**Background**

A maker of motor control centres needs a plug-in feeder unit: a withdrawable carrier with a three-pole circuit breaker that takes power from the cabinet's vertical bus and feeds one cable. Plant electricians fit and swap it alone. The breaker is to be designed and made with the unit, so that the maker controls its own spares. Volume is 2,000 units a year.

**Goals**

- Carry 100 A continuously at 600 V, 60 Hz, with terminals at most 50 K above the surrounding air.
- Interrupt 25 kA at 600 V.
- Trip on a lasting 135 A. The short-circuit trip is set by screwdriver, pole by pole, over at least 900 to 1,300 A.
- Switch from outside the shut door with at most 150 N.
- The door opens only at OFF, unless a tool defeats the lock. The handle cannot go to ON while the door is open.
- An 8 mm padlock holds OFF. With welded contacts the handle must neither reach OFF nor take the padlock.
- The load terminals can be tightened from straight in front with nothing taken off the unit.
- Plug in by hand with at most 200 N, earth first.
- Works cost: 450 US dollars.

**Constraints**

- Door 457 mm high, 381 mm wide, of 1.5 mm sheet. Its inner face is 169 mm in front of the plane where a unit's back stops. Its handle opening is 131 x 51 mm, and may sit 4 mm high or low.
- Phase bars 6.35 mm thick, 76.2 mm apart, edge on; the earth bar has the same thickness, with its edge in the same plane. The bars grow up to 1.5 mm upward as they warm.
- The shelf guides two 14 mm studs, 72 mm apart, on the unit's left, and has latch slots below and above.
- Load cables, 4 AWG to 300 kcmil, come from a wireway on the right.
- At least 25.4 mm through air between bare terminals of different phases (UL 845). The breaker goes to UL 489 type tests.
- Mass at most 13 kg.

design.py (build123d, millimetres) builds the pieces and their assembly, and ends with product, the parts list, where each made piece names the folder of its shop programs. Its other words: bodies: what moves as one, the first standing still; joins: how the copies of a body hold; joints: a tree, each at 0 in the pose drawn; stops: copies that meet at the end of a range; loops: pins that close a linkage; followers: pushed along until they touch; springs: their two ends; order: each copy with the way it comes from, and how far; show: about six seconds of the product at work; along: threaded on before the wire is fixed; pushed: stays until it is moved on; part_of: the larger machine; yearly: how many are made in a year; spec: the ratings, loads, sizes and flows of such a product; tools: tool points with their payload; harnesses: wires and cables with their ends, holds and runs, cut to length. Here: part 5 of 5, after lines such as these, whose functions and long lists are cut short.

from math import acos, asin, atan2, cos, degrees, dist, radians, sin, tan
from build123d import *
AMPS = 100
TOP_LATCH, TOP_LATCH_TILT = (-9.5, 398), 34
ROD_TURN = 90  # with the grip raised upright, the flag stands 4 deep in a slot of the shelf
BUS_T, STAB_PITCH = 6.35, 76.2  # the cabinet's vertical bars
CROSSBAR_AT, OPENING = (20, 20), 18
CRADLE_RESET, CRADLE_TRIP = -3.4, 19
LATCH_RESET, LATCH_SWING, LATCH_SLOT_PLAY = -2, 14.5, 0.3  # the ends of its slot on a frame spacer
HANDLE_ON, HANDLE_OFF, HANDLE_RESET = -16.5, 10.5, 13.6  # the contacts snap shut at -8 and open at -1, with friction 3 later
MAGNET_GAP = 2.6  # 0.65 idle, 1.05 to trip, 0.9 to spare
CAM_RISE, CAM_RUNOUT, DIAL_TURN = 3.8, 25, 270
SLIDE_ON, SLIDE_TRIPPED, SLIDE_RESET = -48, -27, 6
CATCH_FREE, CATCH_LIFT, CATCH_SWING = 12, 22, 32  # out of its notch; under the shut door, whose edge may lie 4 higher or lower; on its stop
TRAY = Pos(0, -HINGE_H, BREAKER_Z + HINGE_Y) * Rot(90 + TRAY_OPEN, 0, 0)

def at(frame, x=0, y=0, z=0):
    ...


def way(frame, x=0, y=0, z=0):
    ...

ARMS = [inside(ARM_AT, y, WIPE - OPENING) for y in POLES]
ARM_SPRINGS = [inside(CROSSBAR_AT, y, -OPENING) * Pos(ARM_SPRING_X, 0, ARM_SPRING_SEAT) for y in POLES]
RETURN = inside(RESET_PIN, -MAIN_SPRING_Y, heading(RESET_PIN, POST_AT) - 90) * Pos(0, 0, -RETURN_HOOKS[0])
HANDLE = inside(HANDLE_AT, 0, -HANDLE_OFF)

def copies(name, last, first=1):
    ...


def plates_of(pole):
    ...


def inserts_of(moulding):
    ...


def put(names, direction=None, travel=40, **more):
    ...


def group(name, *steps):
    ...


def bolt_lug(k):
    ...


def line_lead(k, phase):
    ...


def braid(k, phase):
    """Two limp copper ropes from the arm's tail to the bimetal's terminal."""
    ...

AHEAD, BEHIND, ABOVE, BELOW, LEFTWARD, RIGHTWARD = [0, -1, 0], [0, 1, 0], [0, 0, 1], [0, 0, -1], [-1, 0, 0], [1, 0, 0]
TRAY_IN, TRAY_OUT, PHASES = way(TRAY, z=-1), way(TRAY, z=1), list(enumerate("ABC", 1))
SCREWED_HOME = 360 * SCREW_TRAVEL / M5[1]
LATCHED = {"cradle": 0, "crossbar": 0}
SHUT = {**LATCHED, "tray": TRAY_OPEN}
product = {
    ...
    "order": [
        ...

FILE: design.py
        put(copies("Guide stud", 2), LEFTWARD),
        put(copies("Breaker nut", 4), BEHIND),
        put(copies("Back nut", 4) + copies("Cover stud", 3), AHEAD),
        put(copies("Bushing", 2), AHEAD),
        put("Channel-1", AHEAD, 180),
        put(copies("Channel screw", 4), BEHIND),
        put("Latch washer-1", path=[[0, 0, -20], [0, -30, 0]]),
        put("Top latch-1", path=[[0, 0, -40], [0, -40, 0]]),
        put("Latch screw-1", AHEAD),
        put("Jam nut-1", path=[[0, 15, 0], [0, 0, -50], [0, -60, 0]]),
        group("flag", put("Rod hub-1"), put("Latch flag-1", BEHIND)),
        put("@flag", path=[[20, 0, 0], [0, 0, 40], [0, -120, 0]]),
        put("Rod washer-1", ABOVE),
        put("Latch rod-1", AHEAD, 120),
        put(copies("Cross pin", 2), ABOVE),
        group(
            "breaker",
            put(inserts_of("Breaker base-1")),
            put("Breaker base-1", BEHIND, 70),
            *[s for k, p in PHASES for s in (group(f"line bar {p}", put(f"Line bar-{k}"), put([f"Fixed contact-{k}", f"Arc runner-{k}"], AHEAD), *bolt_lug(k)), put(f"@line bar {p}", AHEAD, 100))],
            put(copies("Bar screw", 3), AHEAD, 100),
            group(
                "mechanism",
                put("Crossbar-1"),
                put(copies("Arm spring", 3), way(ARM_SPRINGS[0], z=1)),
                *[s for k, p in PHASES for s in (
                    group(f"pole {p}", put(f"Contact arm-{k}"), put(f"Moving contact-{k}", BEHIND), put(f"Braid terminal-{k}", RIGHTWARD), put(f"Bimetal-{k}", AHEAD),
                          put(f"Load bar-{k}", BEHIND), put(f"Magnet core-{k}", BEHIND), put(f"Core rivet-{k}", AHEAD), *bolt_lug(k + 3)),
                    put(f"@pole {p}", way(ARM_SPRINGS[0], z=1)))],
                group(
                    "linkage",
                    put("Cradle-1"),
                    put(["Pivot shaft-1", "Knee stop-1", "Link pin-1"], ABOVE),
                    put("Upper link-2", ABOVE),
                    put("Upper link-1", BELOW),
                    put("Lower link-2", ABOVE),
                    put("Lower link-1", BELOW),
                    put("Knee pin-1", ABOVE),
                    put("Main spring-1", BELOW),
                    put("Main spring-2", ABOVE),
                    group("handle", put(inserts_of("Toggle-1")), put("Toggle-1", way(HANDLE, z=1)), put("Handle yoke-1", way(HANDLE, z=-1)), put("Toggle screw-1", way(HANDLE, z=-1), 90)),
                    put("@handle", AHEAD, 70),
                    put("Anchor pin-1", ABOVE),  # the yoke is still loose, and is held 7 nearer the knee: the pin passes through slack springs
                    # From here the cradle lies tripped and the knee folded, so that plates and arm pins go in free; the first reset stretches the springs
                    group("lower frame", put("Lower frame plate-1"), put(["Yoke stud-1", "Spring post-1", "Kicker-1", *copies("Frame spacer", 3)], ABOVE)),
                    put("@lower frame", BELOW, 50),
                    put("Return spring-1", path=[way(RETURN, z=1.3), [0, 0, 3.2], [45, 0, 0]]),
                    put("Yoke pin-1", ABOVE),
                    group("latch", put("Trip latch-1"), put("Latch roller-1", BELOW), put("Roller pin-1", BELOW), put("Latch shaft-1", ABOVE), put("Latch spring-1", BELOW)),
                    put("@latch", ABOVE, 50),
                    group("upper frame", put("Upper frame plate-1"), put("Yoke stud-2", BELOW)),
                    put("@upper frame", ABOVE),
                ),
                put("@linkage", AHEAD, 80),
                put("Arm pin-2", ABOVE, 80),
                put("Arm pin-3", ABOVE),
                put("Arm pin-1", BELOW),
                put(copies("Arm clip", 6), way(ARMS[0], z=-1)),
            ),
            put("@mechanism", AHEAD, 100),
            put(copies("Frame screw", 4), AHEAD, 90),
            put(copies("Load bar screw", 6), AHEAD, 70),
            put(copies("Bar screw", 6, 4), AHEAD, 100),
            put(copies("Lug screw", 6, 4), AHEAD, 60),
            *[s for k, p in PHASES for s in (
                group(f"chute {p}", put(f"Chute wall-{2 * k - 1}"), put(plates_of(k), ABOVE), put(f"Chute wall-{2 * k}", ABOVE)),
                put(f"@chute {p}", AHEAD, 80))],
            put(copies("Vent barrier", 3) + copies("Load barrier", 3), AHEAD, 80),
            group(
                "trip unit",
                put("Trip housing-1"),
                put("Trip bar spring-1", AHEAD),
                group(
                    "trip bar",
                    put("Trip tooth-1"),
                    put("Trip bar-1", RIGHTWARD),
                    put(copies("Calibrating nut", 6, 4), RIGHTWARD),
                    put(copies("Calibrating screw", 3), LEFTWARD),
                    put(copies("Calibrating nut", 3), LEFTWARD),  # left slack until each pole is set in the breaker
                ),
                put("@trip bar", AHEAD),
                put(copies("Plunger spring", 3), AHEAD),
                put(copies("Plunger", 3), AHEAD, 60),
                put(copies("Armature", 3), BEHIND),
                put(copies("Armature screw", 3), BEHIND),
                put("Trip lid-1", AHEAD),
            ),
            put("@trip unit", AHEAD, 70),
            put(copies("Lid screw", 2), AHEAD, 60),
            put(copies("Dial", 3), AHEAD),
            put(copies("Dial washer", 3), AHEAD),
            put("Breaker cover-1", AHEAD, 110),
            put(copies("Cover screw", 4), AHEAD, 70),
        ),
        put("@breaker", AHEAD, 180),
        group("line strap", put("Line strap-1"), put("Clip nut-1", ABOVE)),
        put("@line strap", AHEAD, 80),
        group("load strap", put("Load strap-1"), put("Clip nut-2", ABOVE)),
        put("@load strap", AHEAD, 80),
        put(copies("Mounting screw", 4), AHEAD, 120),
        put("Stab base-1", BEHIND),
        put(copies("Stab jaw", 3), BEHIND),
        put(copies("Lead ferrule", 3), LEFTWARD, 30),
        put(copies("Lug screw", 3), AHEAD, 70),
        put("Lead cover-1", BEHIND, 70),
        put(copies("Cover washer", 3), BEHIND),
        put(copies("Cover nut", 3), BEHIND),
        put("Stab cap-1", BEHIND, 70),
        put(copies("Stab screw", 2), BEHIND, 60),
        put("Earth clip-1", BEHIND),
        put(copies("Earth washer", 2), BEHIND, 80),
        put(copies("Earth screw", 2), BEHIND, 80),
        group(
            "operator",
            put("Tray-1"),
            put("Bezel-1", TRAY_OUT),
            put("Padlock lug-1", TRAY_OUT),
            put(copies("Tab nut", 2), TRAY_IN),
            put(copies("Closing screw", 2), TRAY_OUT),
            put("Fulcrum washer-1", TRAY_IN),
            group(
                "slider",
                put("Slider-1"),
                group("catch", put("Catch-1"), put("Catch hub-1", TRAY_IN), put("Catch spring-1", way(TRAY, y=-1))),
                put("@catch", TRAY_IN, 80),
                put("Catch pin-1", TRAY_IN),
                put("Drive plate-1", TRAY_IN),
                put(copies("Plate screw", 2), TRAY_IN),
                put("Cam lever-1", TRAY_IN),
                put("Drive pin-1", TRAY_IN),
            ),
            put("@slider", TRAY_IN, 90),
            put("Fulcrum pin-1", TRAY_IN),
            put(copies("Guide rod", 2), LEFTWARD, 280),
            put(copies("Rod cap", 2), LEFTWARD),
            put(copies("Rod cap", 4, 3), RIGHTWARD),
            group("grip", put(inserts_of("Grip-1")), put("Grip-1", TRAY_OUT)),
            put("@grip", TRAY_OUT, 60),
            put(copies("Grip screw", 2), TRAY_IN),
            put("Door hook-1", TRAY_OUT),
            put(copies("Hook screw", 2), TRAY_OUT),
            put("Slider spring-1", TRAY_IN),
        ),
        put("@operator", AHEAD, 120, turn={"at": at(TRAY), "axis": LEFTWARD, "angle": 60}),
        put(copies("Hinge pin", 2), LEFTWARD, 50),
    ],
    # Supply: the cabinet's bus, 600 V, three phases, 100 A; the load cables are the installer's.
    # Each pole: jaw, lead, line lug, line bar, contacts, arm, braid, braid terminal, both legs of the bimetal, load bar (which passes through the magnet core), load lug.
    "harnesses": [harness(k, p) for harness in (braid, line_lead) for k, p in PHASES],
    "show": [
        {"move": {"catch": CATCH_LIFT, **{f"dial {p}": DIAL_TURN for _, p in PHASES}}, "seconds": 0.5},
        {"move": {**LATCHED, "tray": 0, "slider": SLIDE_ON}, "seconds": 0.5},
        {"move": {**LATCHED, "tray": 0, "slider": 0}, "seconds": 0.5},
        {"move": {**SHUT, "top latch": -TOP_LATCH_TILT, "latch rod": ROD_TURN}, "seconds": 1.1},
        {"move": {**SHUT, "left screw": SCREWED_HOME, "right screw": SCREWED_HOME}, "seconds": 0.3},
        {"move": {**SHUT, "slider": SLIDE_ON}, "seconds": 0.5},
        {"move": {**SHUT, "crossbar": OPENING}, "seconds": 0.2},
        {"move": {**SHUT, "crossbar": OPENING, "armature B": MAGNET_GAP}, "seconds": 0.2},
        {"move": {**SHUT, "crossbar": OPENING, "trip latch": LATCH_SWING}, "seconds": 0.1},
        {"move": {**SHUT, "cradle": CRADLE_TRIP}, "seconds": 0.2},
        {"move": {**SHUT, "cradle": CRADLE_TRIP, "slider": SLIDE_TRIPPED}, "seconds": 0.2},
        {"move": {**SHUT, "cradle": CRADLE_TRIP // 2, "slider": SLIDE_TRIPPED / 2}, "seconds": 0.2},
        {"move": {**SHUT, "cradle": CRADLE_RESET, "slider": SLIDE_RESET - 0.5}, "seconds": 0.3},
        {"move": {**SHUT, "cradle": CRADLE_RESET, "trip latch": LATCH_RESET}, "seconds": 0.1},
        {"move": {**SHUT, "armature B": 0, "trip latch": 0, "slider": -SLIDE_RESET}, "seconds": 0.2},
        # Unlock and open.
        {"move": {**SHUT, "slider": 0, "left screw": 0, "right screw": 0}, "seconds": 0.3},
        {"move": {**LATCHED, "tray": 0, "catch": 0, "top latch": 0, "latch rod": 0, **{f"dial {p}": 0 for _, p in PHASES}}, "seconds": 1.1},
    ],
    "spec": {
        "volts": 600, "amps": AMPS, "hz": 60, "watts_lost": 30, "cooling": "AN",
        "ka": 25, "bil_kv": 6,
        "ip": 0,  # IP00: the cabinet encloses it
        "grams": 11500,  # an estimate, without door and shelf
        "mates": [
            *[[jaw, f"vertical bus {BUS_T} thick, edge on"] for jaw in copies("Stab jaw", 3)],
            ["Earth clip-1", f"earth bus {BUS_T} thick, edge on"],
            *[[terminal, "bare cable end, 4 AWG to 300 kcmil"] for terminal in copies("Lug", 6, 4)],
            ["Pan-1", "shelf of an 18 in compartment"],
            ["Padlock lug-1", "padlock shackle 8"],
            *[[piece, "edge of the door's opening, sheet 1.5"] for piece in ("Door hook-1", "Catch-1")],
            ["Latch flag-1", "slot in the shelf"],
        ],
        "swap": {"pull": AHEAD, "grip": "Top rail-1", "release": "top latch", "live": False, "tools": True},
        "loads": [{"joint": "slider", "newtons": 150}],
        "work": [{"drive": "slider", "by": "hand", "out": "toggle", "travel": HANDLE_OFF - HANDLE_ON}],
    },
}
